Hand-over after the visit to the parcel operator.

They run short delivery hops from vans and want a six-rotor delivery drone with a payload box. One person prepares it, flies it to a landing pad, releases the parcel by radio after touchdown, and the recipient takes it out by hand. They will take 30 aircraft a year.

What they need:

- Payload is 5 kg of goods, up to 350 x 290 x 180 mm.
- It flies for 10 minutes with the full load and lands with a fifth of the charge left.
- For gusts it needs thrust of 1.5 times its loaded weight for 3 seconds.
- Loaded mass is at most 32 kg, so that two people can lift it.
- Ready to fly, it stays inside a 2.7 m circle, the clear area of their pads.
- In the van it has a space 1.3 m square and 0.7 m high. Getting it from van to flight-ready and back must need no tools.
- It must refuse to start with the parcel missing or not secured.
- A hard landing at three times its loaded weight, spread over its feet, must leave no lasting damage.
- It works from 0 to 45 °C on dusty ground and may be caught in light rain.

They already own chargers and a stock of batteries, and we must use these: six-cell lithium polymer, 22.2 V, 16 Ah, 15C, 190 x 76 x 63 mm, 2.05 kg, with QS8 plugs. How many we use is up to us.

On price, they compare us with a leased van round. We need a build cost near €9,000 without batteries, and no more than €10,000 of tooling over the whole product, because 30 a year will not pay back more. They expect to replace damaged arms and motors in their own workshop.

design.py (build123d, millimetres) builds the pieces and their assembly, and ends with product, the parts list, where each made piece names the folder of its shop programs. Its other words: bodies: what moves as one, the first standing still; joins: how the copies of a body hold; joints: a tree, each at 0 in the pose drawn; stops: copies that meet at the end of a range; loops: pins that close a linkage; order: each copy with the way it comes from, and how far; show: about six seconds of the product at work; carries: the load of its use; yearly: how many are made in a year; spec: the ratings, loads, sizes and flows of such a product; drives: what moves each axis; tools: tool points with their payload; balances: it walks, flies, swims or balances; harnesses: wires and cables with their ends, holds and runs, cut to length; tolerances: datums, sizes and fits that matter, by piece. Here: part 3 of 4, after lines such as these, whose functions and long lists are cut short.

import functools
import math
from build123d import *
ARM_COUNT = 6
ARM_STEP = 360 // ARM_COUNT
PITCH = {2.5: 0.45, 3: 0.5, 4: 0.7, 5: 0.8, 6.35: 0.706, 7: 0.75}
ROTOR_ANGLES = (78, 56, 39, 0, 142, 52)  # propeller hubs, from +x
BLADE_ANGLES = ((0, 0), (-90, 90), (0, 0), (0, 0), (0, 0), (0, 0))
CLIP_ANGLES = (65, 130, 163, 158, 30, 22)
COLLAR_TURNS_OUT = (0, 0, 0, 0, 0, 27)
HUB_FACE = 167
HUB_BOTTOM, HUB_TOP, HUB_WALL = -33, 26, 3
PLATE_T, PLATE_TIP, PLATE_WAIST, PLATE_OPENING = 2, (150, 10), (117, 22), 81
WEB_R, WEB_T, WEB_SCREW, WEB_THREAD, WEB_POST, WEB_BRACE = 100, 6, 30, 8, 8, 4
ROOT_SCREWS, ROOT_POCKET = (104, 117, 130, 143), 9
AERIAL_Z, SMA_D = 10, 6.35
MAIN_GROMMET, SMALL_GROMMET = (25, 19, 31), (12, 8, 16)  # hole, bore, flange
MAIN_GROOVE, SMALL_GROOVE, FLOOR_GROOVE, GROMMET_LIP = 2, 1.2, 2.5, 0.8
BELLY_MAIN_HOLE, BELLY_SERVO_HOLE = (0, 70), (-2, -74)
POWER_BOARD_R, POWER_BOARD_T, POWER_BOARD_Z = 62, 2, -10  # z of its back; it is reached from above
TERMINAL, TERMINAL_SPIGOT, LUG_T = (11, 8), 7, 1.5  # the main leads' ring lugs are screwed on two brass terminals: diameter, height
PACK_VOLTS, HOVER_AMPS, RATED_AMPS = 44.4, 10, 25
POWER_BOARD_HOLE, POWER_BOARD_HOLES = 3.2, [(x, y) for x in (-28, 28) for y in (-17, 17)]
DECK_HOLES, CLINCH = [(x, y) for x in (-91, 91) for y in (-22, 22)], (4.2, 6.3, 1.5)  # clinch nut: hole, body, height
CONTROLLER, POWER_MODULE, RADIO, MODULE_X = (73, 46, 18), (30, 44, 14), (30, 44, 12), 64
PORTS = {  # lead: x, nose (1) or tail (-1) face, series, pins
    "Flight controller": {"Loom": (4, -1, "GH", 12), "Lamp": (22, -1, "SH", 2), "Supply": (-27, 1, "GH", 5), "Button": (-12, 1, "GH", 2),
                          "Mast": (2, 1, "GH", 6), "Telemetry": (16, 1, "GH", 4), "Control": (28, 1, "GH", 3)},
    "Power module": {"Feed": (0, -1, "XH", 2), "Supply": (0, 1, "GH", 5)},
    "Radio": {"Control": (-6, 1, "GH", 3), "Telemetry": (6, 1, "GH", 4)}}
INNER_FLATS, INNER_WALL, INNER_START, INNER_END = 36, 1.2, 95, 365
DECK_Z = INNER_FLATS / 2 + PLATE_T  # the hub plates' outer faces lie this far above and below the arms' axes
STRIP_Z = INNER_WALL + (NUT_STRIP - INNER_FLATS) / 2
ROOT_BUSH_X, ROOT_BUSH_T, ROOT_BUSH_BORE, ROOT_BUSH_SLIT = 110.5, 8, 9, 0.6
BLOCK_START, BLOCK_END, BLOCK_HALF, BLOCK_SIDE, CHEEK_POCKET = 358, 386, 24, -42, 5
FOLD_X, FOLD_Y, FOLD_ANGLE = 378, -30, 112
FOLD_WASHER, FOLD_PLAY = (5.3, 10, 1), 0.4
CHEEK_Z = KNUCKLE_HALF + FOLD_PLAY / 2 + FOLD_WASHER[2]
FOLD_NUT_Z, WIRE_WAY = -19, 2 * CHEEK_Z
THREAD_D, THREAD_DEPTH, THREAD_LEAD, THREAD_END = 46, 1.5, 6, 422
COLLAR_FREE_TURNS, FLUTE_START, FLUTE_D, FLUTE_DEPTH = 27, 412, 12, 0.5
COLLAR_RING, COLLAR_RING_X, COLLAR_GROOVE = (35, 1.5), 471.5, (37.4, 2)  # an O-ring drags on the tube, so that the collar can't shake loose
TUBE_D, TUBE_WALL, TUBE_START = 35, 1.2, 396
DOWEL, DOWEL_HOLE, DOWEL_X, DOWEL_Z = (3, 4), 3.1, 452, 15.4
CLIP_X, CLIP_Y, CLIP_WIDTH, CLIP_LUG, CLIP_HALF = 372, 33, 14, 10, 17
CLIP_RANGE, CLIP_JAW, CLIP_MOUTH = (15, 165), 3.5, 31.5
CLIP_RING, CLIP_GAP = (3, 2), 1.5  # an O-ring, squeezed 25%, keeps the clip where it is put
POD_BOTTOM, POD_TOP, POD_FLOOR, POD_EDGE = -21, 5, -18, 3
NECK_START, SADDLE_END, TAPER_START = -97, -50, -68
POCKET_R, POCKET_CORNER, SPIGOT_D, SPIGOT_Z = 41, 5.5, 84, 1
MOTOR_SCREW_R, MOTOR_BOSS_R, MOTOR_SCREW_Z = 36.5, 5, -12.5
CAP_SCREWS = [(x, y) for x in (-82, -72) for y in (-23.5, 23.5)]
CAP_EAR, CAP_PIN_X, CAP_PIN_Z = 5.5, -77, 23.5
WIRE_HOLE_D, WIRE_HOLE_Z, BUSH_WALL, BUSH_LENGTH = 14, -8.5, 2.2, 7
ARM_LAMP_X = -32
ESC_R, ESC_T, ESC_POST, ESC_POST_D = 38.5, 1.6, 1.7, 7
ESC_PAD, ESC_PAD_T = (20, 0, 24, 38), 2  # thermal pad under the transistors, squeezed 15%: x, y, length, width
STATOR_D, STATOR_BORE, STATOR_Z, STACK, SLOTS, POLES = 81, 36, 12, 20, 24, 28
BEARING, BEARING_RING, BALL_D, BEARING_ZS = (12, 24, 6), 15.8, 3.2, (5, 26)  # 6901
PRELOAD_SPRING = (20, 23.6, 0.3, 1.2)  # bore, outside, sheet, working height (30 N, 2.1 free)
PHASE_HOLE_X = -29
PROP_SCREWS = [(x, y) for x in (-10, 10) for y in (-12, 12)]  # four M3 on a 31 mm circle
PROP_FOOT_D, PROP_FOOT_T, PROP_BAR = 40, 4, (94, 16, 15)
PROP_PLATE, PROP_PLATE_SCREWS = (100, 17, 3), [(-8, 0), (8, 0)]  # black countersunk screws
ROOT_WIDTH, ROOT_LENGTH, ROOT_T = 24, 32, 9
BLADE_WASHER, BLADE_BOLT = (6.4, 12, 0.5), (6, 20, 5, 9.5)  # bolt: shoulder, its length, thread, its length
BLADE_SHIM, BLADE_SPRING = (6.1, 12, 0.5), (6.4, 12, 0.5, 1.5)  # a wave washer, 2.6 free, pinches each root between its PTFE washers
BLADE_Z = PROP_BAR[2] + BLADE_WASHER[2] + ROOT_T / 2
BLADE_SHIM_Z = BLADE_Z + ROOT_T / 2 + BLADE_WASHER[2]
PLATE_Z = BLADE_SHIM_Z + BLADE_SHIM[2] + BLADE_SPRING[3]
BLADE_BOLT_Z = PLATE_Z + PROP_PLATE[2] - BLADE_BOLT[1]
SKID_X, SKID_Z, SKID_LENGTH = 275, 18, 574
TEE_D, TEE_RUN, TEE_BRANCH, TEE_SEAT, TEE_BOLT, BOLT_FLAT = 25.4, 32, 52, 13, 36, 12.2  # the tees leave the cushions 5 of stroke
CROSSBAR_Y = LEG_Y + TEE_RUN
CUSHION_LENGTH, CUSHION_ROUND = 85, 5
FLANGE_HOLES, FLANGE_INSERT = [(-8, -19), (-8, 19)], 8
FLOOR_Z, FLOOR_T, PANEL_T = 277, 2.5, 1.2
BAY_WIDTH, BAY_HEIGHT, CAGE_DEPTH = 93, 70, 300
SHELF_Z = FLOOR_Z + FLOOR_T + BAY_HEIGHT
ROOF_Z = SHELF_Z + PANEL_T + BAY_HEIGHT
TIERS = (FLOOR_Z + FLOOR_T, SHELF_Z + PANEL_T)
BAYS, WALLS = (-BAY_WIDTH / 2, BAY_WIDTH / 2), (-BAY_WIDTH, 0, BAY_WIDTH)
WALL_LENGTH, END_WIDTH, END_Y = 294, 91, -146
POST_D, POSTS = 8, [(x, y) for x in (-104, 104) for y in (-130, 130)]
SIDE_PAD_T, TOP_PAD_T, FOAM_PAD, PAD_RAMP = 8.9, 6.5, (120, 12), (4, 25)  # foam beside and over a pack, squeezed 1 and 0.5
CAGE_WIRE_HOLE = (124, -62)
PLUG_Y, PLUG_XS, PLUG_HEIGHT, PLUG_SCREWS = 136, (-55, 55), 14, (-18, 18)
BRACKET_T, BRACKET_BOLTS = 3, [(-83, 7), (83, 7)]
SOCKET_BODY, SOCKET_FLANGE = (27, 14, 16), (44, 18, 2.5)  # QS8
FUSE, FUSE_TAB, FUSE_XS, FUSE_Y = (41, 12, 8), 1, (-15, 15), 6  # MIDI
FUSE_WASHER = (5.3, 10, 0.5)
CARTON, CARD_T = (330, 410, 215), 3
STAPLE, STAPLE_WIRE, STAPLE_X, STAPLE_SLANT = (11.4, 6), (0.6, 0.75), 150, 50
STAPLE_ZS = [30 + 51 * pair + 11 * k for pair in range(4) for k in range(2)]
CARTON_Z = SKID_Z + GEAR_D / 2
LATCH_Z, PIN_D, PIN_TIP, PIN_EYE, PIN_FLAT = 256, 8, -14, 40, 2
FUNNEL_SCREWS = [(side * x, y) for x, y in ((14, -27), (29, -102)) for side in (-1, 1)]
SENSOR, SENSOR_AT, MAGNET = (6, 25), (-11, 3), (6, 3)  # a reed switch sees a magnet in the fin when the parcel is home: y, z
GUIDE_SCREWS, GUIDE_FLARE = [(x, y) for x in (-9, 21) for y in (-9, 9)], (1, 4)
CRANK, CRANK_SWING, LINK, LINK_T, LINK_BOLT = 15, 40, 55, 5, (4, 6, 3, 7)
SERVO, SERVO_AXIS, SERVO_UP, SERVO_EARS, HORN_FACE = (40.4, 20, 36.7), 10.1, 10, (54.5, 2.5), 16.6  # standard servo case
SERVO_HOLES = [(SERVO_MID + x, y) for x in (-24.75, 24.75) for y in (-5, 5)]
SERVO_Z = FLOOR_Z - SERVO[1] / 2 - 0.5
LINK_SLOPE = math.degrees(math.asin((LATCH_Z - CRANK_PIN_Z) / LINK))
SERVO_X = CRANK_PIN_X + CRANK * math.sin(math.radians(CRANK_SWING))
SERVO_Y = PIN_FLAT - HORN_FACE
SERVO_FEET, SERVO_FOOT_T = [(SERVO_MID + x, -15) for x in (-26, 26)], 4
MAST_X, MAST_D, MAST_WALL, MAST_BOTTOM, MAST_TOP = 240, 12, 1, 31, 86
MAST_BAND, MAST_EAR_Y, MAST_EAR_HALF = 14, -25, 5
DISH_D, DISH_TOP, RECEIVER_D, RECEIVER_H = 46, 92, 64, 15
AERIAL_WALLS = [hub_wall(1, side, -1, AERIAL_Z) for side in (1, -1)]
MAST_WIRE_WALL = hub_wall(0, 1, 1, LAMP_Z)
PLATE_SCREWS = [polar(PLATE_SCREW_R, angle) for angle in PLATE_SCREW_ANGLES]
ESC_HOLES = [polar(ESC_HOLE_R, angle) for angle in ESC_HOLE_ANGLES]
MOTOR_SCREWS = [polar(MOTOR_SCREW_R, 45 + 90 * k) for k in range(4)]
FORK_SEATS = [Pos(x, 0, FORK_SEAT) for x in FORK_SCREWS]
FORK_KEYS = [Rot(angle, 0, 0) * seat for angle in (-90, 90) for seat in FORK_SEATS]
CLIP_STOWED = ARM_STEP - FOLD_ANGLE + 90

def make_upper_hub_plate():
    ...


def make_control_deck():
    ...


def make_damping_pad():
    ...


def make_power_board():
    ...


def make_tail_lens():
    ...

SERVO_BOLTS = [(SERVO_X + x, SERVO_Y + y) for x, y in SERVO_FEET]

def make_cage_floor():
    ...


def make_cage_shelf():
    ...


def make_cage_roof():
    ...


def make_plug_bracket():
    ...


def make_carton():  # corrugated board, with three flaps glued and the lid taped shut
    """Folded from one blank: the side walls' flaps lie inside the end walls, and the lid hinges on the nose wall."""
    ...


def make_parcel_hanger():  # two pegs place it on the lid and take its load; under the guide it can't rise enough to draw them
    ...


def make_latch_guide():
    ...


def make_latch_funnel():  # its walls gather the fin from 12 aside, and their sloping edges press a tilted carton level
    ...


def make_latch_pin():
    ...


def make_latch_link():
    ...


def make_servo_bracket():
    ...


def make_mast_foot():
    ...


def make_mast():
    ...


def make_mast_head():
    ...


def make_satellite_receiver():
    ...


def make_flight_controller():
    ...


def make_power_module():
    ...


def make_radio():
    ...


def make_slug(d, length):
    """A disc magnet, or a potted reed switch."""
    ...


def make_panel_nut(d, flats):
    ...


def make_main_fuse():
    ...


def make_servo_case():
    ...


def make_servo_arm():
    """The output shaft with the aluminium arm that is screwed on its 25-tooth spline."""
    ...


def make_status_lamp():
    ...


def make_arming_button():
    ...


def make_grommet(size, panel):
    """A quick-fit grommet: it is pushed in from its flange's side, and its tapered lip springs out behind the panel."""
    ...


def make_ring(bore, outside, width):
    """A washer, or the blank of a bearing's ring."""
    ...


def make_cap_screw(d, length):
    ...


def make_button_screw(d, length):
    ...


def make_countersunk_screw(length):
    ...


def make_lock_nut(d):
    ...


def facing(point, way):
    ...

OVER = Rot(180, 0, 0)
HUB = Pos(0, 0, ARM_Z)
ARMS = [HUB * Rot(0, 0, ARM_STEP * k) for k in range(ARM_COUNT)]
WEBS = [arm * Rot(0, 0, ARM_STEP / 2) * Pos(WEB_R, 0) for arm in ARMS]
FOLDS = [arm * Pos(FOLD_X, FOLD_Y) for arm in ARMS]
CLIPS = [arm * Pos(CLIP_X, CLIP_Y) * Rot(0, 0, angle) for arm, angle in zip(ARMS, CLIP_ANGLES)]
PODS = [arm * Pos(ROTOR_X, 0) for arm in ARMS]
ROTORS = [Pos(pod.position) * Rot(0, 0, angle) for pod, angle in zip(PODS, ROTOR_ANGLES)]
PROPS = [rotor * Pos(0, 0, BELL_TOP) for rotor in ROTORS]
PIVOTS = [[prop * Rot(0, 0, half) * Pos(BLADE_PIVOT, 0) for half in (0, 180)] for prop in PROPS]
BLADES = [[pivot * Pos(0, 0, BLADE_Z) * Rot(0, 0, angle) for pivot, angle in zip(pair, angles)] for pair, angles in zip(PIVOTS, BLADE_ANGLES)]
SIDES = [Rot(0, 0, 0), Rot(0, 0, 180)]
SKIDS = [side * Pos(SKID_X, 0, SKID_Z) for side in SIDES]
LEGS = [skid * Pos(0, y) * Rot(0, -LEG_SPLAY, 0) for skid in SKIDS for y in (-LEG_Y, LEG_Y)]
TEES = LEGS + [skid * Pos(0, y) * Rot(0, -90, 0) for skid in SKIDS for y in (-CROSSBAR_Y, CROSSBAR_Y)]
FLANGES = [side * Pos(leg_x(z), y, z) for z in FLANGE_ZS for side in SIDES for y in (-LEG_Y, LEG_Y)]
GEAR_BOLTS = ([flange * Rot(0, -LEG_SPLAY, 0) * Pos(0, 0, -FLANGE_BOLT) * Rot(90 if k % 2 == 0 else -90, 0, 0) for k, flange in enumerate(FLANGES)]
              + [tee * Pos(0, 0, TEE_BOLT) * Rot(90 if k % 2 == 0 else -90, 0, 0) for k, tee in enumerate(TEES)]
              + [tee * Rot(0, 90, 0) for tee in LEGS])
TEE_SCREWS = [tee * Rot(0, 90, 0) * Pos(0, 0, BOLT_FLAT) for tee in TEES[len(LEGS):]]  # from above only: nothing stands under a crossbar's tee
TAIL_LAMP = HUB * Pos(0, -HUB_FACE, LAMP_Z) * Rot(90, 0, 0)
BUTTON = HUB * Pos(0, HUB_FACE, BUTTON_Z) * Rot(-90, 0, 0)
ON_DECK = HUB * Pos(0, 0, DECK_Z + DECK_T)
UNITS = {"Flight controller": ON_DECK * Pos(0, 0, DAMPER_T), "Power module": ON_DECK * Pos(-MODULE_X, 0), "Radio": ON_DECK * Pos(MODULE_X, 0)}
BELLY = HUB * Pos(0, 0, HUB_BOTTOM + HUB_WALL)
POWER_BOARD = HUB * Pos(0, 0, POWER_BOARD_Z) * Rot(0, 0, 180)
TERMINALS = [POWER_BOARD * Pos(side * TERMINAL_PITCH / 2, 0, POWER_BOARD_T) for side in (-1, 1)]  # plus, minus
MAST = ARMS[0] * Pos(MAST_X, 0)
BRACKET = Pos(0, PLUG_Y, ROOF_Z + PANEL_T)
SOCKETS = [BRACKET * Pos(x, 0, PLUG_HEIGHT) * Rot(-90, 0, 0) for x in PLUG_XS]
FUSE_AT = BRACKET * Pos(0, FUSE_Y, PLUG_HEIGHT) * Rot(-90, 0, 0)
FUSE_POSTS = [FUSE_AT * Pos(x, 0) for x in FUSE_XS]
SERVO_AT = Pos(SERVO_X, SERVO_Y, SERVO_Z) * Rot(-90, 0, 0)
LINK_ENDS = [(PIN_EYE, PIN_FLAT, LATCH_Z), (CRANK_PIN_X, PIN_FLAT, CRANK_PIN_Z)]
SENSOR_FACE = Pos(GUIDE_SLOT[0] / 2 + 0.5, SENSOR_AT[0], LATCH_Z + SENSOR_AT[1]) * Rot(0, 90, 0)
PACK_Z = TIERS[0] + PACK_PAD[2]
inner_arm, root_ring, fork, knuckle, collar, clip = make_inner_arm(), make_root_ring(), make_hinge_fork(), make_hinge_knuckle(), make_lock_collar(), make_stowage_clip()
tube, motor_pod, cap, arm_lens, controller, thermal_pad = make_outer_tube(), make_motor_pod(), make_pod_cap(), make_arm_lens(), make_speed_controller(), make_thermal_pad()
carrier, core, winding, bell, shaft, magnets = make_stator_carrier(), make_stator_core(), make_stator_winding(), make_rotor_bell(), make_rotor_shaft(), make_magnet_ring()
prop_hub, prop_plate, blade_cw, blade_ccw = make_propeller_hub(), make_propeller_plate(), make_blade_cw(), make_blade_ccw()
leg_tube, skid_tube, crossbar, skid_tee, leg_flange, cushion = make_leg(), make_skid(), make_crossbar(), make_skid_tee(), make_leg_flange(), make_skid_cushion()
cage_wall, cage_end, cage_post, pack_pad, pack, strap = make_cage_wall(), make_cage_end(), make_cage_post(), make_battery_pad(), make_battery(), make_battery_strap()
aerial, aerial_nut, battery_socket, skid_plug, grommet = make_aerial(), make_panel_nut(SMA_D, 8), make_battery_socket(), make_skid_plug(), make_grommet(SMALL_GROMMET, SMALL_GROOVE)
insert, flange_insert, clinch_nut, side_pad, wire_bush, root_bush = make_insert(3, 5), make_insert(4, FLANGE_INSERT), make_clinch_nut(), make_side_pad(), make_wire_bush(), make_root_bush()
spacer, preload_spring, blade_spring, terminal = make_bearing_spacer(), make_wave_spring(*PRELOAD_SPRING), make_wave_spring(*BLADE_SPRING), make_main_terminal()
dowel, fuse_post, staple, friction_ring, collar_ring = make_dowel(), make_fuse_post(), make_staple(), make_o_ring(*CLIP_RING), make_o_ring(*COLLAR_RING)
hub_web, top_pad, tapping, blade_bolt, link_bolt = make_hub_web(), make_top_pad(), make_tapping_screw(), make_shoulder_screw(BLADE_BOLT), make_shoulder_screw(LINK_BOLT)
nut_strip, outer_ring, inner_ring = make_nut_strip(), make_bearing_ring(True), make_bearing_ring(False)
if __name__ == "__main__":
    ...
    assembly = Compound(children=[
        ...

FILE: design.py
        *[place * Pos(-WEB_T / 2, 0) * Plane.YZ.location * hub_web for place in WEBS],  # Hub web
        *[place * side * Pos(0, y, DECK_Z) * make_cap_screw(3, 8) for side in (OVER, Pos()) for place in WEBS for y in (-WEB_SCREW, WEB_SCREW)],  # Web screw
        *[HUB * Pos(x, y, PLATE_T - DECK_Z) * tapping for x, y in PLATE_SCREWS],  # Plate screw
        HUB * Pos(0, 0, DECK_Z - PLATE_T) * make_upper_hub_plate(),  # Upper hub plate-1
        *[HUB * Pos(x, y, DECK_Z - PLATE_T) * OVER * clinch_nut for x, y in DECK_HOLES],  # Deck nut
        POWER_BOARD * make_power_board(),  # Power board-1
        *[POWER_BOARD * Pos(x, y, POWER_BOARD_T) * tapping for x, y in POWER_BOARD_HOLES],  # Board screw
        *[place * terminal for place in TERMINALS],  # Main terminal
        *[place * Pos(0, 0, TERMINAL[1] + LUG_T) * make_ring(*FUSE_WASHER) for place in TERMINALS],  # Terminal washer
        *[place * Pos(0, 0, TERMINAL[1] + LUG_T + FUSE_WASHER[2]) * make_button_screw(5, 10) for place in TERMINALS],  # Terminal screw
        BELLY * Pos(*BELLY_MAIN_HOLE, -MAIN_GROOVE) * make_grommet(MAIN_GROMMET, MAIN_GROOVE),  # Main grommet-1
        BELLY * Pos(*BELLY_SERVO_HOLE, -SMALL_GROOVE) * grommet,  # Lead grommet-1
        *[Pos(*CAGE_WIRE_HOLE, z) * grommet for z in (SHELF_Z, ROOF_Z)],  # Lead grommet
        Pos(*CAGE_WIRE_HOLE, TIERS[0] - FLOOR_GROOVE) * make_grommet(SMALL_GROMMET, FLOOR_GROOVE),  # Floor grommet-1
        HUB * MAST_WIRE_WALL * Pos(0, 0, -HUB_WALL) * grommet,  # Lead grommet-4
        HUB * Pos(0, 0, DECK_Z) * make_control_deck(),  # Control deck-1
        *[ON_DECK * Pos(x, y) * make_button_screw(3, 6) for x, y in DECK_HOLES],  # Deck screw
        ON_DECK * make_damping_pad(),  # Damping pad-1
        UNITS["Flight controller"] * make_flight_controller(),  # Flight controller-1
        UNITS["Power module"] * make_power_module(),  # Power module-1
        UNITS["Radio"] * make_radio(),  # Radio-1
        TAIL_LAMP * make_tail_lens(),  # Tail lens-1
        TAIL_LAMP * Pos(0, 0, -6) * make_status_lamp(),  # Status lamp-1
        BUTTON * make_arming_button(),  # Arming button-1
        BUTTON * make_panel_nut(7, 10),  # Button nut-1
        *[HUB * wall * aerial for wall in AERIAL_WALLS],  # Aerial
        *[HUB * wall * Pos(0, 0, -HUB_WALL) * OVER * aerial_nut for wall in AERIAL_WALLS],  # Aerial nut
        MAST * make_mast_foot(),  # Mast foot-1
        MAST * Pos(0, MAST_EAR_Y, MAST_EAR_HALF) * make_button_screw(3, 16),  # Mast screw-1
        MAST * Pos(0, MAST_EAR_Y, -MAST_EAR_HALF) * OVER * make_lock_nut(3),  # Mast nut-1
        MAST * Pos(0, 0, MAST_BOTTOM) * make_mast(),  # Mast-1
        MAST * Pos(0, 0, MAST_TOP) * make_mast_head(),  # Mast head-1
        MAST * Pos(0, 0, DISH_TOP) * make_satellite_receiver(),  # Satellite receiver-1
        *[arm * Pos(INNER_START, 0) * inner_arm for arm in ARMS],  # Inner arm
        *[arm * Pos(0, 0, STRIP_Z) * nut_strip for arm in ARMS],  # Nut strip
        *[arm * OVER * Pos(x, 0, DECK_Z) * make_cap_screw(4, 10) for arm in ARMS for x in ROOT_SCREWS],  # Strip screw
        *[arm * Pos(x, 0, DECK_Z) * make_cap_screw(4, 8) for arm in ARMS for x in ROOT_SCREWS],  # Root screw
        *[arm * Pos(ROOT_BUSH_X - ROOT_BUSH_T / 2, 0) * Plane.YZ.location * root_bush for arm in ARMS],  # Root bush
        *[arm * Pos(HUB_FACE, 0) * root_ring for arm in ARMS],  # Root ring
        *[arm * fork for arm in ARMS],  # Hinge fork
        *[arm * seat * make_button_screw(3, 10) for arm in ARMS for seat in FORK_SEATS],  # Fork screw
        *[arm * seat * make_button_screw(3, 6) for arm in ARMS for seat in FORK_KEYS],  # Fork key screw
        *[fold * Pos(0, 0, BLOCK_HALF) * make_cap_screw(5, 50) for fold in FOLDS],  # Fold bolt
        *[fold * Pos(0, 0, FOLD_NUT_Z) * OVER * make_lock_nut(5) for fold in FOLDS],  # Fold nut
        *[fold * Pos(0, 0, z) * make_ring(*FOLD_WASHER) for fold in FOLDS for z in (-CHEEK_Z, CHEEK_Z - FOLD_WASHER[2])],  # Fold washer
        *[place * clip for place in CLIPS],  # Stowage clip
        *[place * Pos(0, 0, CLIP_LUG + CLIP_GAP / 2) * friction_ring for place in CLIPS],  # Friction ring
        *[place * Pos(0, 0, CLIP_HALF) * make_cap_screw(3, 40) for place in CLIPS],  # Clip bolt
        *[place * Pos(0, 0, -CLIP_HALF) * OVER * make_lock_nut(3) for place in CLIPS],  # Clip nut
        *[arm * knuckle for arm in ARMS],  # Hinge knuckle
        *[arm * Pos(TUBE_START, 0) * tube for arm in ARMS],  # Outer tube
        *[arm * Pos(DOWEL_X, 0, DOWEL_Z) * dowel for arm in ARMS],  # Tube dowel
        *[arm * Pos(turns * THREAD_LEAD, 0) * collar for arm, turns in zip(ARMS, COLLAR_TURNS_OUT)],  # Lock collar
        *[arm * Pos(turns * THREAD_LEAD + COLLAR_RING_X, 0) * Rot(0, 90, 0) * collar_ring for arm, turns in zip(ARMS, COLLAR_TURNS_OUT)],  # Collar ring
        *[pod * motor_pod for pod in PODS],  # Motor pod
        *[pod * cap for pod in PODS],  # Pod cap
        *[pod * Pos(x, y, CAP_EAR) * make_cap_screw(3, 12) for pod in PODS for x, y in CAP_SCREWS],  # Clamp screw
        *[pod * Pos(CAP_PIN_X, 0, CAP_PIN_Z) * make_button_screw(3, 8) for pod in PODS],  # Locating screw
        *[pod * Pos(SADDLE_END, 0, WIRE_HOLE_Z) * wire_bush for pod in PODS],  # Wire bush
        *[pod * Pos(ARM_LAMP_X, 0, POD_BOTTOM) * arm_lens for pod in PODS],  # Arm lens
        *[pod * Pos(*ESC_PAD[:2], POD_FLOOR) * thermal_pad for pod in PODS],  # Thermal pad

        *[pod * Pos(0, 0, POD_FLOOR + ESC_POST) * controller for pod in PODS],  # Speed controller
        *[pod * Pos(x, y, POD_FLOOR + ESC_POST + ESC_T) * make_cap_screw(2.5, 6) for pod in PODS for x, y in ESC_HOLES],  # Controller screw
        *[pod * carrier for pod in PODS],  # Stator carrier
        *[pod * Pos(PHASE_HOLE_X, 0, SPIGOT_Z) * Rot(0, -90, 0) * wire_bush for pod in PODS],  # Wire bush
        *[pod * Pos(x, y, MOTOR_SCREW_Z) * OVER * make_cap_screw(4, 20) for pod in PODS for x, y in MOTOR_SCREWS],  # Motor screw
        *[pod * Pos(0, 0, STATOR_Z) * core for pod in PODS],  # Stator core
        *[pod * Pos(0, 0, STATOR_Z) * winding for pod in PODS],  # Stator winding
        *[pod * Pos(0, 0, z) * outer_ring for pod in PODS for z in BEARING_ZS],  # Bearing outer ring
        *[pod * Pos(0, 0, z) * inner_ring for pod in PODS for z in BEARING_ZS],  # Bearing inner ring
        *[pod * Pos(0, 0, BEARING_ZS[0] + BEARING[2]) * spacer for pod in PODS],  # Bearing spacer
        *[pod * Pos(0, 0, BEARING_ZS[1] - PRELOAD_SPRING[3]) * preload_spring for pod in PODS],  # Preload spring
        *[rotor * shaft for rotor in ROTORS],  # Rotor shaft
        *[rotor * bell for rotor in ROTORS],  # Rotor bell
        *[rotor * magnets for rotor in ROTORS],  # Magnet ring
        *[rotor * Pos(0, 0, BEARING_ZS[0] - 1) * make_ring(5.3, 15, 1) for rotor in ROTORS],  # Retainer washer
        *[rotor * Pos(0, 0, BEARING_ZS[0] - 1) * OVER * make_button_screw(5, 10) for rotor in ROTORS],  # Retainer screw
        *[prop * prop_hub for prop in PROPS],  # Propeller hub
        *[prop * Pos(x, y, PROP_FOOT_T) * make_cap_screw(3, 10) for prop in PROPS for x, y in PROP_SCREWS],  # Propeller screw
        *[pivot * Pos(0, 0, z) * make_ring(*BLADE_WASHER) for pair in PIVOTS for z in (PROP_BAR[2], BLADE_Z + ROOT_T / 2) for pivot in pair],  # Blade washer
        *[pivot * Pos(0, 0, BLADE_SHIM_Z) * make_ring(*BLADE_SHIM) for pair in PIVOTS for pivot in pair],  # Blade shim
        *[pivot * Pos(0, 0, PLATE_Z - BLADE_SPRING[3]) * blade_spring for pair in PIVOTS for pivot in pair],  # Blade spring
        *[place * blade_cw for pair in BLADES[0::2] for place in pair],  # Blade CW
        *[place * blade_ccw for pair in BLADES[1::2] for place in pair],  # Blade CCW
        *[prop * Pos(0, 0, PLATE_Z) * prop_plate for prop in PROPS],  # Propeller plate
        *[prop * Pos(x, y, PLATE_Z + PROP_PLATE[2]) * make_countersunk_screw(10) for prop in PROPS for x, y in PROP_PLATE_SCREWS],  # Propeller plate screw
        *[pivot * Pos(0, 0, BLADE_BOLT_Z) * blade_bolt for pair in PIVOTS for pivot in pair],  # Blade bolt
        *[place * leg_tube for place in LEGS],  # Leg
        *[place * skid_tube for place in SKIDS],  # Skid
        *[Pos(0, y, SKID_Z) * crossbar for y in (-CROSSBAR_Y, CROSSBAR_Y)],  # Crossbar
        *[place * skid_tee for place in TEES],  # Skid tee
        *[skid * Pos(0, end * (SKID_LENGTH - CUSHION_LENGTH) / 2) * cushion for skid in SKIDS for end in (-1, 1)],  # Skid cushion
        *[skid * facing((0, end * SKID_LENGTH / 2, 0), (0, end, 0)) * skid_plug for skid in SKIDS for end in (-1, 1)],  # Skid plug
        *[place * leg_flange for place in FLANGES],  # Leg flange
        *[place * Pos(0, 0, BOLT_FLAT) * make_button_screw(3, 30) for place in GEAR_BOLTS],  # Leg bolt
        *[place * Pos(0, 0, -BOLT_FLAT) * OVER * make_lock_nut(3) for place in GEAR_BOLTS],  # Leg nut
        *[place * tapping for place in TEE_SCREWS],  # Tee screw
        *[flange * Pos(x, y, FLOOR_T if k < len(LEGS) else PLATE_T) * make_button_screw(4, 10) for k, flange in enumerate(FLANGES) for x, y in FLANGE_HOLES],  # Flange bolt
        *[flange * Pos(x, y) * flange_insert for flange in FLANGES for x, y in FLANGE_HOLES],  # Flange insert
        Pos(0, 0, FLOOR_Z) * make_cage_floor(),  # Cage floor-1
        Pos(0, 0, SHELF_Z) * make_cage_shelf(),  # Cage shelf-1
        Pos(0, 0, ROOF_Z) * make_cage_roof(),  # Cage roof-1
        *[Pos(x - PANEL_T / 2, 0, z + BAY_HEIGHT / 2) * Plane.YZ.location * cage_wall for z in TIERS for x in WALLS],  # Cage wall
        *[Pos(x, END_Y + PANEL_T / 2, z + BAY_HEIGHT / 2) * Plane.XZ.location * cage_end for z in TIERS for x in BAYS],  # Cage end
        *[Pos(x, y, TIERS[0]) * cage_post for x, y in POSTS],  # Cage post
        *[facing((x, y, z), (0, 0, way)) * make_button_screw(4, 10) for z, way in ((FLOOR_Z, -1), (ROOF_Z + PANEL_T, 1)) for x, y in POSTS],  # Post screw
        *[Pos(x, 0, TIERS[0]) * pack_pad for x in BAYS],  # Battery pad
        *[Pos(x, 0, PACK_Z) * side * Pos((PANEL_T - BAY_WIDTH) / 2, 0) * side_pad for x in BAYS for side in SIDES],  # Side pad
        *[Pos(x - FOAM_PAD[1] / 2, 0, SHELF_Z) * Rot(0, 90, 0) * top_pad for x in BAYS],  # Top pad
        *[Pos(x, 0, PACK_Z) * pack for x in BAYS],  # Battery
        *[Pos(x, 0, FLOOR_Z) * strap for x in BAYS],  # Battery strap
        BRACKET * make_plug_bracket(),  # Plug bracket-1
        *[BRACKET * Pos(x, y, BRACKET_T) * make_button_screw(3, 10) for x, y in BRACKET_BOLTS],  # Bracket bolt
        *[BRACKET * Pos(x, y, -PANEL_T) * OVER * make_lock_nut(3) for x, y in BRACKET_BOLTS],  # Bracket nut
        *[place * battery_socket for place in SOCKETS],  # Battery socket
        *[place * Pos(x, 0, SOCKET_FLANGE[2]) * tapping for place in SOCKETS for x in PLUG_SCREWS],  # Socket screw
        *[place * fuse_post for place in FUSE_POSTS],  # Fuse post
        FUSE_AT * make_main_fuse(),  # Main fuse-1
        *[place * Pos(0, 0, FUSE_TAB) * make_ring(*FUSE_WASHER) for place in FUSE_POSTS],  # Fuse washer
        *[place * Pos(0, 0, FUSE_TAB + FUSE_WASHER[2]) * make_button_screw(5, 8) for place in FUSE_POSTS],  # Fuse screw
        Pos(0, 0, LATCH_Z) * make_latch_guide(),  # Latch guide-1
        *[Pos(x, y, TIERS[0]) * make_countersunk_screw(8) for x, y in GUIDE_SCREWS],  # Guide screw
        Pos(0, 0, LATCH_Z) * make_latch_funnel(),  # Latch funnel-1
        *[Pos(x, y, FLOOR_Z) * insert for x, y in FUNNEL_SCREWS],  # Funnel insert
        *[Pos(x, y, TIERS[0]) * make_countersunk_screw(8) for x, y in FUNNEL_SCREWS],  # Funnel screw
        SENSOR_FACE * make_slug(*SENSOR),  # Parcel sensor-1
        Pos(0, 0, LATCH_Z) * make_latch_pin(),  # Latch pin-1
        Pos(PIN_EYE, PIN_FLAT + 0.5, LATCH_Z) * Rot(0, LINK_SLOPE, 0) * Rot(-90, 0, 0) * make_latch_link(),  # Latch link-1
        *[facing(end, (0, 1, 0)) * link_bolt for end in LINK_ENDS],  # Link bolt
        Pos(SERVO_X, SERVO_Y, SERVO_Z) * make_servo_bracket(),  # Servo bracket-1
        *[Pos(x, y, TIERS[0]) * make_countersunk_screw(12) for x, y in SERVO_BOLTS],  # Servo bracket screw
        *[Pos(x, y, FLOOR_Z - SERVO_FOOT_T) * OVER * make_lock_nut(3) for x, y in SERVO_BOLTS],  # Servo bracket nut
        SERVO_AT * make_servo_case(),  # Servo case-1
        SERVO_AT * Rot(0, 0, 90 + CRANK_SWING) * make_servo_arm(),  # Servo arm-1
        *[SERVO_AT * Pos(x, y, SERVO_EARS[1]) * tapping for x, y in SERVO_HOLES],  # Servo screw
        Pos(0, 0, CARTON_Z) * make_carton(),  # Carton-1
        *[Pos(STAPLE_X, -CARTON[1] / 2, CARTON_Z + z) * Rot(90, 0, -STAPLE_SLANT) * staple for z in STAPLE_ZS],  # Staple
        Pos(0, 0, CARTON_Z + CARTON[2]) * make_parcel_hanger(),  # Parcel hanger-1
        SENSOR_FACE * Pos(0, 0, -1.3 - MAGNET[1]) * make_slug(*MAGNET),  # Hanger magnet-1
    ])


# ---- The product's lists

NUMBERS = range(1, ARM_COUNT + 1)
TOP, BELOW, NOSE, TAIL = [0, 0, 1], [0, 0, -1], [0, 1, 0], [0, -1, 0]


def at(place, x=0.0, y=0.0, z=0.0):
    return [round(v, 4) for v in (place * Pos(x, y, z)).position]


def way(place, x=0.0, y=0.0, z=0.0):
    return [round(v, 6) for v in (place * Pos(x, y, z)).position - place.position]


def copies(piece, count, n=1):
    """The n-th lot of count copies."""
    return [f"{piece}-{(n - 1) * count + k + 1}" for k in range(count)]


def each(n, *pieces):
    return [f"{piece}-{n}" for piece in pieces]


def blades_of(n):
    return copies("Blade CW" if n % 2 else "Blade CCW", 2, (n + 1) // 2)


def stowed(n):
    """An arm ready to fold: its collar off, and its blades laid back along the tube."""
    k = n - 1
    return {f"collar {n}": 360 * (COLLAR_FREE_TURNS - COLLAR_TURNS_OUT[k]), f"rotor {n}": ARM_STEP * k - 90 - ROTOR_ANGLES[k],
            f"blade {n}a": -90 - BLADE_ANGLES[k][0], f"blade {n}b": 90 - BLADE_ANGLES[k][1]}


def put(names, source=TOP, travel=60, **more):
    return {"put": [names] if isinstance(names, str) else names, "from": source, "travel": travel, **more}


def made(material, finish, *names, **more):
    return {name: {"folder": name.lower().replace(" ", "_"), "material": material, "finish": finish, **more} for name in names}


def bought(what, *names, **more):
    return {name: {"bought": what, **more} for name in names}


def stainless(standard, *names):
    return bought(standard, *names, finish="stainless steel")


def thread(d, start, end, male=False):
    return {"male": male, "d": d, "pitch": PITCH[d], "from": start, "to": end}


MOTOR_KIT = "frameless outrunner motor 8120, 100 KV, 24 slots 28 poles, 50 V, 70 A peak"
SERVO_NAME = "hobby servo standard 65 g, digital, metal gears, 7.4 V, 3.2 N m, with position feedback wire and 15 mm aluminium arm"
PIECES = {
    **made("PA12", "black plastic", "Hub", "Root ring", "Stowage clip", "Skid tee", "Leg flange", "Plug bracket", "Servo bracket", "Latch funnel", "Parcel hanger", "Mast foot", "Mast head"),
    **made("aluminium A356", "black paint", "Hinge fork", "Hinge knuckle", "Pod cap"),
    **made("ASA", "white plastic", "Canopy"),
    **made("PETG", "clear", "Tail lens", "Arm lens"),
    **made("aluminium 6063-T6", "black anodised", "Inner arm"),
    **made("aluminium 6061-T6", "black anodised", "Outer tube", "Leg", "Skid", "Crossbar", "Mast", "Cage post", "Motor pod", "Stator carrier", "Rotor bell", "Latch guide",
           "Cage floor", "Cage shelf", "Cage roof", "Cage wall", "Cage end", "Control deck", "Lock collar", "Upper hub plate", "Hub web"),
    **made("aluminium 6061-T6", "aluminium", "Bearing spacer", "Nut strip"),
    **made("aluminium 7075-T6", "black anodised", "Propeller hub", "Propeller plate", "Lower hub plate"),
    **made("stainless steel 303", "stainless steel", "Rotor shaft", "Latch pin"),
    **made("brass C360", "brass", "Fuse post"),
    **made("acetal (POM)", "black plastic", "Latch link"),
    **made("foam", "black rubber", "Canopy gasket", "Damping pad", "Side pad", "Top pad", "Skid cushion"),
    **made("rubber EPDM", "black rubber", "Battery pad", "Root bush"),
    **made("silicone", "grey rubber", "Thermal pad", "Wire bush"),
    **made("card", "white paint", "Carton"),
    **made("FR4", "green paint", "Power board", "Speed controller"),
    **bought(MOTOR_KIT + ": wound stator", "Stator core", material="electrical steel", finish="grey steel", grams=300),
    **bought(MOTOR_KIT + ": wound stator", "Stator winding", material="copper", finish="copper", grams=130),
    **bought(MOTOR_KIT + ": rotor", "Magnet ring", material="steel and neodymium", finish="black paint", grams=155),
    **{f"Blade {hand}": {"bought": f"folding propeller blade 30 x 9 inch {hand}, carbon-filled nylon, sold in pairs matched to 0.1 g, 4800 rpm", "material": "PA6-CF30",
                         "finish": "#2c2c2e plastic", "grams": 76} for hand in ("CW", "CCW")},
    **bought("BEARING 6901", "Bearing inner ring", "Bearing outer ring"),
    **bought("lithium polymer battery pack 6S 22.2 V 16 Ah 15C, with QS8 lead, JST XH 7 balance socket, pull tab, and protection board and thermistor that cut only the charging", "Battery", material="lithium polymer", finish="black plastic", grams=2050),
    **bought("hook-and-loop battery strap 20 x 600 with buckle", "Battery strap", material="fabric", finish="black fabric", grams=12, flexible=True),
    **bought("QS8 panel socket, anti-spark, 110 A", "Battery socket", material="PA6", finish="black plastic", grams=18),
    **bought("MIDI bolt-down fuse 100 A 58 V, M5 at 30", "Main fuse", material="copper", finish="black plastic", grams=5),
    **bought("staple 53/6, crown 11.4 x leg 6, fine wire", "Staple", material="zinc steel", finish="zinc steel", grams=0.076),
    **bought("flight controller with inertial sensors and barometer, 5 V 3 W", "Flight controller", material="aluminium", finish="dark grey paint", grams=87),
    **bought("power module 60 V to 5 V 3 A, with voltage sensing", "Power module", material="aluminium", finish="black anodised", grams=40),
    **bought("control and telemetry radio 2.4 GHz, 5 V 1.5 W", "Radio", material="ABS", finish="black plastic", grams=22),
    **bought("satellite receiver with compass, 5 V 0.5 W, with lead", "Satellite receiver", material="ASA", finish="black plastic", grams=45),
    **bought("whip aerial 2.4 GHz with SMA bulkhead and lead", "Aerial", material="TPE", finish="black plastic", grams=14, threads=[thread(SMA_D, [0, 0, 0], [0, 0, -8], True)]),
    **bought("SMA bulkhead nut 1/4-36", "Aerial nut", material="brass", finish="brass", grams=0.5, threads=[thread(SMA_D, [0, 0, 0], [0, 0, 2])]),
    **bought("LED 5", "Status lamp"),
    **bought("panel push button 7 mm, momentary, sealed, 24 V 0.5 A", "Arming button", material="brass", finish="black plastic", grams=3, threads=[thread(7, [0, 0, -4], [0, 0, 3], True)]),
    **bought("panel nut M7x0.75", "Button nut", material="brass", finish="nickel", grams=0.8, threads=[thread(7, [0, 0, 0], [0, 0, 2])]),
    **bought(SERVO_NAME, "Servo case", material="PA6-GF30", finish="black plastic", grams=63),
    **bought(SERVO_NAME, "Servo arm", material="aluminium", finish="black anodised", grams=4, threads=[thread(3, [CRANK, 0, HORN_FACE], [CRANK, 0, HORN_FACE - 4.8])]),
    **bought("rubber grommet, quick-fit, for a 25 mm hole, 25 x 19, 2 mm panel", "Main grommet", material="rubber", finish="black rubber", grams=2.8, flexible=True),
    **{name: {"bought": f"rubber grommet, quick-fit, for a 12 mm hole, 12 x 8, {panel} mm panel", "material": "rubber", "finish": "black rubber", "grams": 1, "flexible": True}
       for name, panel in (("Lead grommet", SMALL_GROOVE), ("Floor grommet", FLOOR_GROOVE))},
    **bought("tube end plug or cap, plug for tube dia. 20 x 1-2", "Skid plug", material="polyethylene", finish="black plastic", grams=1.5),
    **bought("ptfe washer M5, 5.3 x 10 x 1", "Fold washer", material="PTFE", finish="white plastic", grams=0.1),
    **bought("PTFE thrust washer 6.4 x 12 x 0.5", "Blade washer", material="PTFE", finish="white plastic", grams=0.09),
    **bought("shim ring 6 x 12 x 0.5, steel, DIN 988", "Blade shim", material="steel", finish="bright steel", grams=0.33),
    **bought("wave spring washer DIN137 B 6.4 x 12 x 0.5, for M6", "Blade spring", material="spring steel", finish="bright steel", grams=0.318, flexible=True),
    **bought("wave spring washer for bearing 6901, 23.6 x 20 x 0.3, 30 N", "Preload spring", material="spring steel", finish="bright steel", grams=0.29, flexible=True),
    **bought("solder-in screw terminal M5, tinned brass, 160 A", "Main terminal", material="brass", finish="tin", grams=5.4, threads=[thread(5, [0, 0, TERMINAL[1]], [0, 0, -POWER_BOARD_T])]),
    **bought("reed switch, potted 6 x 25, normally open, 30 V 0.1 A, with leads", "Parcel sensor", material="PA6", finish="black plastic", grams=1.5),
    **bought("MAGNET 6x3", "Hanger magnet"),
    **bought("large or penny washer ISO7093 M5, 15 x 1, zinc steel", "Retainer washer", material="steel", finish="zinc steel", grams=1.2),
    **bought("shoulder screw 6 x 20, M5, ISO 7379, 12.9", "Blade bolt", material="alloy steel 12.9", finish="zinc steel", grams=8.2, threads=[thread(5, [0, 0, -2.4], [0, 0, -9.5], True)]),
    **bought("shoulder screw 4 x 6, M3, 12.9", "Link bolt", material="alloy steel 12.9", finish="zinc steel", grams=1.7, threads=[thread(3, [0, 0, -1.5], [0, 0, -7], True)]),
    **bought("rubber sealing washer M3, 3.2 x 6 x 1, EPDM", "Canopy washer", material="rubber EPDM", finish="white rubber", grams=0.03, flexible=True),
    **bought("INSERT M3x5", "Canopy insert", "Funnel insert"),
    **bought("INSERT M4x8", "Flange insert"),
    **bought("CLINCH M3", "Deck nut"),
    **stainless("ISO2338 3x4", "Tube dowel"),
    **bought("ORING 3x2", "Friction ring"),
    **bought("ORING 35x1.5", "Collar ring"),
    **stainless("DIN137 M5", "Fuse washer", "Terminal washer"),
    # Screws in tapped aluminium and steel go in with thread locker
    **stainless("TAPPING 2.9x9.5", "Board screw", "Plate screw", "Tee screw", "Socket screw", "Servo screw"),
    **stainless("ISO4762 M2.5x6", "Controller screw"),
    **stainless("ISO4762 M3x8", "Web screw"),
    **stainless("ISO4762 M3x10", "Propeller screw"),
    **bought("ISO4762 M4x8", "Root screw", finish="zinc steel"),  # 10.9, at 3 N m: four of them hold a flat by friction with 3.7 kN
    **bought("ISO4762 M4x10", "Strip screw", finish="zinc steel"),
    **stainless("ISO4762 M3x12", "Clamp screw"),
    **stainless("ISO4762 M4x20", "Motor screw"),
    **stainless("ISO4762 M5x50", "Fold bolt"),
    **stainless("ISO7380 M3x6", "Deck screw", "Fork key screw"),
    **stainless("ISO7380 M3x8", "Canopy screw", "Locating screw"),
    **stainless("ISO7380 M3x10", "Bracket bolt", "Fork screw"),
    **stainless("ISO7380 M3x16", "Mast screw"),
    **stainless("ISO7380 M3x30", "Leg bolt"),
    **stainless("ISO4762 M3x40", "Clip bolt"),
    **stainless("ISO7380 M4x10", "Post screw", "Flange bolt"),
    **stainless("ISO7380 M5x8", "Fuse screw"),
    **stainless("ISO7380 M5x10", "Retainer screw", "Terminal screw"),
    **stainless("ISO10642 M3x8", "Guide screw", "Funnel screw"),
    **bought("ISO10642 M3x10", "Propeller plate screw", finish="blackened steel"),
    **stainless("ISO10642 M3x12", "Servo bracket screw"),
    **stainless("ISO10511 M3", "Mast nut", "Clip nut", "Leg nut", "Bracket nut", "Servo bracket nut"),
    **stainless("ISO7040 M5", "Fold nut"),
}

PIN_TRAVEL = 2 * CRANK * math.sin(math.radians(CRANK_SWING))
BODIES = {"frame": ["Hub-1"], "crank": ["Servo arm-1", "Link bolt-2"], "link": ["Latch link-1"], "pin": ["Latch pin-1", "Link bolt-1"],
          "parcel": ["Carton-1", "Parcel hanger-1", "Hanger magnet-1", *copies("Staple", len(STAPLE_ZS))]}
JOINTS = [
    {"name": "latch", "type": "hinge", "on": "frame", "moves": "crank", "at": at(SERVO_AT, z=SERVO_UP), "axis": TAIL, "range": [0, 2 * CRANK_SWING]},
    {"name": "link", "type": "hinge", "on": "crank", "moves": "link", "at": LINK_ENDS[1], "axis": TAIL},
    {"name": "pin", "type": "slide", "on": "frame", "moves": "pin", "at": [0, 0, LATCH_Z], "axis": [1, 0, 0], "range": [0, PIN_TRAVEL]},
    {"name": "parcel", "type": "slide", "on": "frame", "moves": "parcel", "at": [0, 0, CARTON_Z], "axis": TAIL, "range": [0, 340], "comes_out": True,
     "after": {"latch": 2 * CRANK_SWING}}]  # a hand draws it out
STOPS = [{"joint": "parcel", "at": 0, "between": ["Parcel hanger-1", "Latch guide-1"]}]
DRIVES = [{"joint": "latch", "by": ["Servo case-1", "Servo arm-1"], "rated": 1.0, "peak": 3.2, "speed": 460}]
JOINS = [  # pads, gasket, avionics and the hanger are stuck with double-sided tape
    *[[a, b, "glue"] for a, b in (
        ("Canopy gasket-1", "Hub-1"), ("Tail lens-1", "Hub-1"), ("Status lamp-1", "Tail lens-1"), ("Damping pad-1", "Control deck-1"), ("Flight controller-1", "Damping pad-1"),
        ("Power module-1", "Control deck-1"), ("Radio-1", "Control deck-1"), ("Mast-1", "Mast foot-1"), ("Mast head-1", "Mast-1"), ("Satellite receiver-1", "Mast head-1"),
        ("Battery pad-1", "Cage floor-1"), ("Battery pad-2", "Cage floor-1"), ("Parcel hanger-1", "Carton-1"), ("Fuse post-1", "Plug bracket-1"), ("Fuse post-2", "Plug bracket-1"),
        ("Top pad-1", "Cage shelf-1"), ("Top pad-2", "Cage shelf-1"), ("Parcel sensor-1", "Latch guide-1"), ("Hanger magnet-1", "Parcel hanger-1"))],
    *[[copy, "Power board-1", "solder"] for copy in copies("Main terminal", 2)],
    *[[copy, "Upper hub plate-1", "press"] for copy in copies("Deck nut", 4)],
    # Inserts are knurled, and melted in
    *[[copy, "Hub-1", "press"] for copy in copies("Canopy insert", ARM_COUNT)],
    *[[copy, "Latch funnel-1", "press"] for copy in copies("Funnel insert", 4)],
    *[[copy, f"Leg flange-{k}", "press"] for k in range(1, 9) for copy in copies("Flange insert", 2, k)],
    *[[f"Side pad-{k}", f"Cage wall-{k // 2 + 1}", "glue"] for k in range(1, 5)],
    ["Mast foot-1", "Inner arm-1", "clamp"],
    *[[f"Skid {piece}-{k}", f"Skid-{(k + 1) // 2}", how] for piece, how in (("cushion", "glue"), ("plug", "press")) for k in range(1, 5)]]
ARM_STEPS, MOTOR_STEPS, PROP_STEPS = [], [], []

for n, arm, pod, rotor in zip(NUMBERS, ARMS, PODS, ROTORS):
    k, next_n = n - 1, (n - 2) % ARM_COUNT + 1  # an arm folds toward the next one clockwise
    outward, inner_rings, outer_rings = way(arm, 1), copies("Bearing inner ring", 2, n), copies("Bearing outer ring", 2, n)
    phase_bush, keys, washers = f"Wire bush-{ARM_COUNT + n}", copies("Fork key screw", 4, n), copies("Blade washer", 4, n)
    BODIES[f"arm {n}"] = (each(n, "Hinge knuckle", "Outer tube", "Tube dowel", "Motor pod", "Pod cap", "Preload spring", "Locating screw", "Arm lens", "Thermal pad", "Speed controller", "Stator carrier",
                               "Stator core", "Stator winding", "Wire bush") + copies("Clamp screw", 4, n) + copies("Controller screw", 3, n) + copies("Motor screw", 4, n)
                          + outer_rings + [phase_bush])
    BODIES[f"collar {n}"] = each(n, "Lock collar", "Collar ring")
    BODIES[f"clip {n}"] = each(n, "Stowage clip", "Clip bolt", "Clip nut")
    BODIES[f"rotor {n}"] = (each(n, "Rotor bell", "Rotor shaft", "Magnet ring", "Retainer washer", "Retainer screw", "Bearing spacer", "Propeller hub", "Propeller plate")
                            + inner_rings + copies("Propeller screw", 4, n) + washers
                            + [copy for piece in ("Blade bolt", "Blade shim", "Blade spring", "Propeller plate screw") for copy in copies(piece, 2, n)])
    unscrewed = [-360 * COLLAR_TURNS_OUT[k], 360 * (COLLAR_FREE_TURNS - COLLAR_TURNS_OUT[k])]
    # The arms fold together: each pod ends up past the hinge of the next arm, which has to be on its way by then
    ready = {**stowed(n), **stowed(next_n), f"clip {next_n}": CLIP_STOWED - CLIP_ANGLES[next_n - 1], f"fold {next_n}": 45}
    clip_range = [angle - CLIP_ANGLES[k] for angle in CLIP_RANGE]
    JOINTS += [
        {"name": f"fold {n}", "type": "hinge", "on": "frame", "moves": f"arm {n}", "at": at(FOLDS[k]), "axis": BELOW, "range": [0, FOLD_ANGLE], "after": ready},
        {"name": f"collar {n}", "type": "screw", "on": f"arm {n}", "moves": f"collar {n}", "at": at(arm, THREAD_END), "axis": outward, "pitch": THREAD_LEAD, "range": unscrewed, "comes_out": True},
        {"name": f"clip {n}", "type": "hinge", "on": "frame", "moves": f"clip {n}", "at": at(CLIPS[k]), "axis": TOP, "range": clip_range, "holds_by": each(n, "Friction ring", "Stowage clip")},
        {"name": f"rotor {n}", "type": "hinge", "on": f"arm {n}", "moves": f"rotor {n}", "at": at(pod, z=STATOR_Z), "axis": TOP}]
    STOPS += [{"joint": f"fold {n}", "at": FOLD_ANGLE, "between": each(n, "Hinge knuckle", "Hinge fork")}, {"joint": f"fold {n}", "at": 0, "between": each(n, "Outer tube", "Hinge fork")},
              *[{"joint": f"clip {n}", "at": angle, "between": each(n, "Stowage clip", "Hinge fork")} for angle in clip_range]]
    for letter, copy, washer, pivot, angle in zip("ab", blades_of(n), washers[2:], PIVOTS[k], BLADE_ANGLES[k]):
        name, swing = f"blade {n}{letter}", [-90 - angle, 90 - angle]
        BODIES[name] = [copy]
        JOINTS.append({"name": name, "type": "hinge", "on": f"rotor {n}", "moves": name, "at": at(pivot, z=BLADE_Z), "axis": TOP, "range": swing, "holds_by": [washer, copy]})
        STOPS += [{"joint": name, "at": end, "between": [copy, f"Propeller hub-{n}"]} for end in swing]
    DRIVES.append({"joint": f"rotor {n}", "by": each(n, "Stator core", "Magnet ring"), "rated": 2.4, "peak": 5.5, "speed": 25800})  # 0.095 N m/A at 25 and 58 A; 4300 rpm
    JOINS += [*[[*each(n, a, b), how] for a, b, how in (
        ("Root ring", "Inner arm", "glue"), ("Outer tube", "Hinge knuckle", "glue"), ("Pod cap", "Outer tube", "clamp"), ("Arm lens", "Motor pod", "glue"), ("Thermal pad", "Motor pod", "glue"),
        ("Wire bush", "Motor pod", "glue"), ("Stator core", "Stator carrier", "glue"), ("Rotor shaft", "Rotor bell", "press"), ("Magnet ring", "Rotor bell", "glue"),
        ("Tube dowel", "Hinge knuckle", "glue"), ("Root bush", "Inner arm", "press"), ("Hinge fork", "Inner arm", "glue"), ("Nut strip", "Inner arm", "glue"))],
        *[[copy, f"Stator carrier-{n}", "glue"] for copy in (outer_rings[0], phase_bush)], *[[ring, f"Rotor shaft-{n}", "press"] for ring in inner_rings]]
    ARM_STEPS += [
        put(f"Hinge fork-{n}", outward), put(copies("Fork screw", 2, n)), put(keys[:2], way(arm, 0, 1)), put(keys[2:], way(arm, 0, -1)),
        {"group": f"outer arm {n}", "steps": [
            {"put": each(n, "Hinge knuckle")}, put(f"Outer tube-{n}", outward, 80), put(f"Tube dowel-{n}")]},
        put(f"@outer arm {n}", way(arm, 0, -1), 80), put(copies("Fold washer", 2, n), way(arm, 0, -1)), put(f"Fold bolt-{n}"), put(f"Fold nut-{n}", BELOW),
        {"group": f"collar {n}", "steps": [{"put": each(n, "Lock collar")}, put(f"Collar ring-{n}", outward)]},
        put(f"@collar {n}", outward, 384, lead=THREAD_LEAD, at=at(arm, THREAD_END)),
        put(f"Friction ring-{n}"), put(f"Stowage clip-{n}", way(CLIPS[k], 1)), put(f"Clip bolt-{n}"), put(f"Clip nut-{n}", BELOW)]
    # Each drive is soldered and run on the bench; its lead is then drawn through the arm, plugs first
    MOTOR_STEPS += [
        {"group": f"bell {n}", "steps": [{"put": each(n, "Rotor bell")}, put(f"Rotor shaft-{n}"), put(f"Magnet ring-{n}", BELOW)]},  # balanced with epoxy
        {"group": f"motor {n}", "steps": [
            {"put": each(n, "Stator carrier")}, put(phase_bush), put([outer_rings[0], inner_rings[0]], BELOW), put(each(n, "Bearing spacer", "Preload spring")),
            put([outer_rings[1], inner_rings[1]]), put(each(n, "Stator core", "Stator winding")),
            put(f"@bell {n}"), put(f"Retainer washer-{n}", BELOW), put(f"Retainer screw-{n}", BELOW)]},
        {"group": f"drive {n}", "steps": [
            {"put": each(n, "Motor pod")}, put(f"Wire bush-{n}", way(arm, -1)), put(f"Arm lens-{n}", BELOW), put(f"Thermal pad-{n}"), put(f"Speed controller-{n}"),
            put(copies("Controller screw", 3, n)), put(f"@motor {n}"), put(copies("Motor screw", 4, n), BELOW)]},
        put(f"@drive {n}", outward), put(f"Pod cap-{n}"), put(f"Locating screw-{n}"), put(copies("Clamp screw", 4, n)),
        {"put": each(n, "Root bush"), "path": [way(arm, -36), [0, 0, 60]]}]
    PROP_STEPS += [put(f"Propeller hub-{n}"), put(copies("Propeller screw", 4, n)), put(washers[:2]), *[put(copy, way(place, 1)) for copy, place in zip(blades_of(n), BLADES[k])],
                   put(washers[2:]), put(copies("Blade shim", 2, n)), put(copies("Blade spring", 2, n)), put(f"Propeller plate-{n}"), put(copies("Blade bolt", 2, n)),
                   put(copies("Propeller plate screw", 2, n))]


def bolted(*numbers):
    """Steps for those of the landing gear's cross bolts."""
    return [step for k in numbers for step in (put(f"Leg bolt-{k}", way(GEAR_BOLTS[k - 1], z=1), 35), put(f"Leg nut-{k}", way(GEAR_BOLTS[k - 1], z=-1), 15))]


UNDERCARRIAGE_STEPS = [
    {"put": ["Cage floor-1"]}, put("Floor grommet-1"), put("Latch guide-1", BELOW), put(copies("Guide screw", 4)), put(["Latch pin-1", "Parcel sensor-1"], [1, 0, 0]),
    put("@funnel", BELOW), put(copies("Funnel screw", 4)),
    put("Servo bracket-1", BELOW), put(copies("Servo bracket screw", 2)), put(copies("Servo bracket nut", 2), BELOW),
    put(["Servo case-1", "Servo arm-1"], NOSE), put(copies("Servo screw", 4), NOSE), put(copies("Battery pad", 2)),
    *[put(f"@flange {k}", BELOW) for k in range(1, 5)], put(copies("Flange bolt", 8)),
    put(copies("Cage post", 4)), put(copies("Post screw", 4), BELOW), put(copies("Cage wall", 3)), put(copies("Side pad", 4), TOP, 80),
    put(copies("Cage end", 2), TOP, 80), put("@shelf", TOP, 80), put("Lead grommet-2"),
    put(copies("Cage wall", 3, 2)), put(copies("Cage end", 2, 2), TOP, 80), put("Cage roof-1"), put(copies("Post screw", 4, 2)), put("Lead grommet-3"),
    put("Plug bracket-1"), put(copies("Bracket bolt", 2)), put(copies("Bracket nut", 2), BELOW, 20), put(copies("Battery socket", 2), NOSE), put(copies("Socket screw", 4), NOSE),
    put(copies("Fuse post", 2), TAIL), put("Main fuse-1", NOSE), put(copies("Fuse washer", 2), NOSE), put(copies("Fuse screw", 2), NOSE),
    *[step for k, place in enumerate(LEGS, 1) for step in (
        put(f"Leg-{k}", way(place, z=-1), 260), put(f"@flange {k + 4}", way(place, z=1)), put(f"Skid tee-{k}", way(place, z=-1)), *bolted(k, k + 4, k + 8))],
    put("@crossbar 1", TAIL), put("@crossbar 2", NOSE), put(copies("Skid", 2), TAIL, SKID_LENGTH), *bolted(*range(17, 21)), put(copies("Tee screw", 4), TOP, 20),
    *[put([f"Skid {piece}-{k}" for k in ends], source, 100) for piece in ("cushion", "plug") for ends, source in (((1, 4), TAIL), ((2, 3), NOSE))]]

ORDER = [
    {"put": ["Hub-1"]}, put(copies("Canopy insert", 6)), put(["Main grommet-1", "Lead grommet-1"]),
    {"group": "lower plate", "steps": [{"put": ["Lower hub plate-1"]}, put(copies("Hub web", ARM_COUNT)), put(copies("Web screw", 2 * ARM_COUNT), BELOW)]},
    put("@lower plate"), put(copies("Plate screw", 2)),
    {"group": "board", "steps": [{"put": ["Power board-1"]}, put(copies("Main terminal", 2))]}, put("@board"), put(copies("Board screw", 4)),
    {"group": "tail light", "steps": [{"put": ["Tail lens-1"]}, put("Status lamp-1", NOSE)]}, put("@tail light", TAIL),
    {"put": ["Arming button-1"], "path": [[0, -13, 0], [0, 0, 40]]}, put("Button nut-1", NOSE), put("Lead grommet-4", way(MAST_WIRE_WALL, z=1)),
    *[step for k, wall in enumerate(AERIAL_WALLS, 1) for step in (put(f"Aerial-{k}", way(wall, z=1)), {"put": [f"Aerial nut-{k}"], "path": [way(wall, z=-7), [0, 0, 40]]})],
    *[step for n, arm in zip(NUMBERS, ARMS) for step in (
        {"group": f"inner arm {n}", "steps": [{"put": each(n, "Inner arm")}, put(f"Nut strip-{n}", way(arm, -1))]},
        put(f"@inner arm {n}", way(arm, 1), 90), put(copies("Strip screw", 4, n), BELOW), put(f"Root ring-{n}", way(arm, 1), 220))],
    {"group": "upper plate", "steps": [{"put": ["Upper hub plate-1"]}, put(copies("Deck nut", 4), BELOW)]},
    put("@upper plate"), put(copies("Root screw", 4 * ARM_COUNT)), put(copies("Web screw", 2 * ARM_COUNT, 2)),
    put("Mast foot-1", way(MAST, 1), 150), put("Mast screw-1"), put("Mast nut-1", BELOW), put("Mast-1"), put("Mast head-1"), put("Satellite receiver-1"),
    *ARM_STEPS, *MOTOR_STEPS,
    *[{"group": f"crossbar {k}", "steps": [{"put": [f"Crossbar-{k}"]}, put(f"Skid tee-{right}", [1, 0, 0]), put(f"Skid tee-{left}", [-1, 0, 0]), *bolted(right + 8, left + 8)]}
      for k, right, left in ((1, 5, 8), (2, 6, 7))],
    *[{"group": f"flange {k}", "steps": [{"put": [f"Leg flange-{k}"]}, put(copies("Flange insert", 2, k))]} for k in range(1, 9)],
    {"group": "shelf", "steps": [{"put": ["Cage shelf-1"]}, put(copies("Top pad", 2), BELOW)]},
    {"group": "funnel", "steps": [{"put": ["Latch funnel-1"]}, put(copies("Funnel insert", 4))]},
    {"group": "undercarriage", "steps": UNDERCARRIAGE_STEPS}, put("@undercarriage", BELOW, 200), put(copies("Flange bolt", 8, 2), TOP, 80),
    put(copies("Terminal washer", 2)), put(copies("Terminal screw", 2)),
    put("Control deck-1"), put(copies("Deck screw", 4)), put(["Damping pad-1", "Power module-1", "Radio-1"]), put("Flight controller-1"),
    put("Canopy gasket-1"), put("Canopy-1"), put(copies("Canopy washer", 6)), put(copies("Canopy screw", 6)),
    *PROP_STEPS,
    put(copies("Battery", 2), NOSE, 260), {"put": copies("Battery strap", 2), "in_place": "threaded"},
    {"group": "parcel", "steps": [{"put": ["Carton-1"]}, put(copies("Staple", len(STAPLE_ZS)), TAIL), put("Parcel hanger-1"), put("Hanger magnet-1", [1, 0, 0])]},
    # The link is fitted with the servo, which then draws the pin for each parcel; here it follows the parcel
    put("@parcel", TAIL, 520, aside={"Latch pin-1": [PIN_TRAVEL, 0, 0]}), put("Latch link-1", NOSE, 220), put(copies("Link bolt", 2), NOSE, 220)]

# ---- Wiring
# Rails
#   PACK, VBAT  two 6S packs in series, 44.4 V: 110 A sockets, 16 mm2 silicone leads (100 A) and a 100 A fuse, then the power board's shunt;
#   ARM1 to 6   VBAT behind a 30 A time-lag fuse each: XT60 (30 A) and AWG12 silicone (38 A); 10 A in hover, 25 A rated. A short in one arm opens only its own fuse
#   U, V, W     AWG14 silicone (29 A); each speed controller holds its motor to 25 A, and to 58 A for 3 s, by the shunt under its bridge
#   FEED        VBAT behind a 2 A fuse, 0.2 A: feed lead to the power module
#   +5V         power module, 3 A: supply lead to the flight controller, which feeds the radio, the satellite receiver and the status lamp
#   +7V4        the power board's regulator, 5 A, live only while ENABLE is high: servo lead
#   +12V, +3V3  each speed controller's own regulators, 1 A: gate drivers, arm light and processor
# Drives and inputs
#   rotors 1 to 6       speed controller in the pod, by the phase leads; no encoder or brake. The arm's harness brings its supply, and a two-way
#                       DShot pair that returns speed, current, voltage and temperature
#   latch servo         the flight controller's LATCH pulse, by the loom and the servo lead
#   latch sensing       the servo's feedback (ANGLE) and the parcel's reed switch (HOME), by the same leads: it arms only with the parcel home and the pin in
#   satellite receiver  the flight controller's CAN port, by the mast lead
#   current, voltage    its analogue inputs, by the loom and the supply lead
#   arming button       its safety input, by the button lead: it stops the pulses to all drives, as does the radio's kill command; either pack's plug isolates all

def wire_end(copy, by, place, point, out, **more):
    return {"on": copy, "by": by, "at": at(place, *point), "out": way(place, *out), "row": way(place, 1), **more}


def port(name, unit="Flight controller", **more):
    """A socket of a unit on the control deck."""
    size, (x, side, series, pins) = {"Flight controller": CONTROLLER, "Power module": POWER_MODULE, "Radio": RADIO}[unit], PORTS[unit][name]
    return wire_end(f"{unit}-1", f"JST {series} {pins}", UNITS[unit], (x, side * size[1] / 2, size[2] / 2), (0, side, 0), **more)


def on_board(ref, board="Power board-1", **more):
    return {"board": board, "ref": ref, **more}


def taped(x, y, along):
    return {"by": "tape", "on": "Upper hub plate-1", "at": at(HUB, x, y, DECK_Z + 1.8), "along": along}


def lead(name, a, b, via, nets, size="AWG28 silicone", amps=0.1, after="Flight controller-1", cover=None, **holds):
    """Wires from pin to pin of the same number, red on a supply and black on its return."""
    run = ["a", *via, "b"]
    colours = ["black" if net == "GND" else "red" if net[0] == "+" or net in ("FEED", "PACK") else "white" for net in nets.split()]
    return {"name": name, "after": after, "ends": {"a": a, "b": b}, "holds": holds, "runs": [{"via": run, "cover": cover} if cover else run],
            "wires": [[net, f"a.{pin}", f"b.{pin}", f"{size} {colour}", amps] for pin, (net, colour) in enumerate(zip(nets.split(), colours), 1)]}


MAIN_AMPS, MAIN_WIRE, PIN_PITCH = ARM_COUNT * HOVER_AMPS, "16 mm2 silicone", 13  # QS8 contacts
SLACK_R, SLACK_PITCH, SLACK_TURNS = 10, 108, 3  # the slack for a fold winds along the outer tube's wall
SERVO_PLUG = Pos(152, -5, FLOOR_Z - 2)  # the servo unplugs under the floor
HARNESSES = []
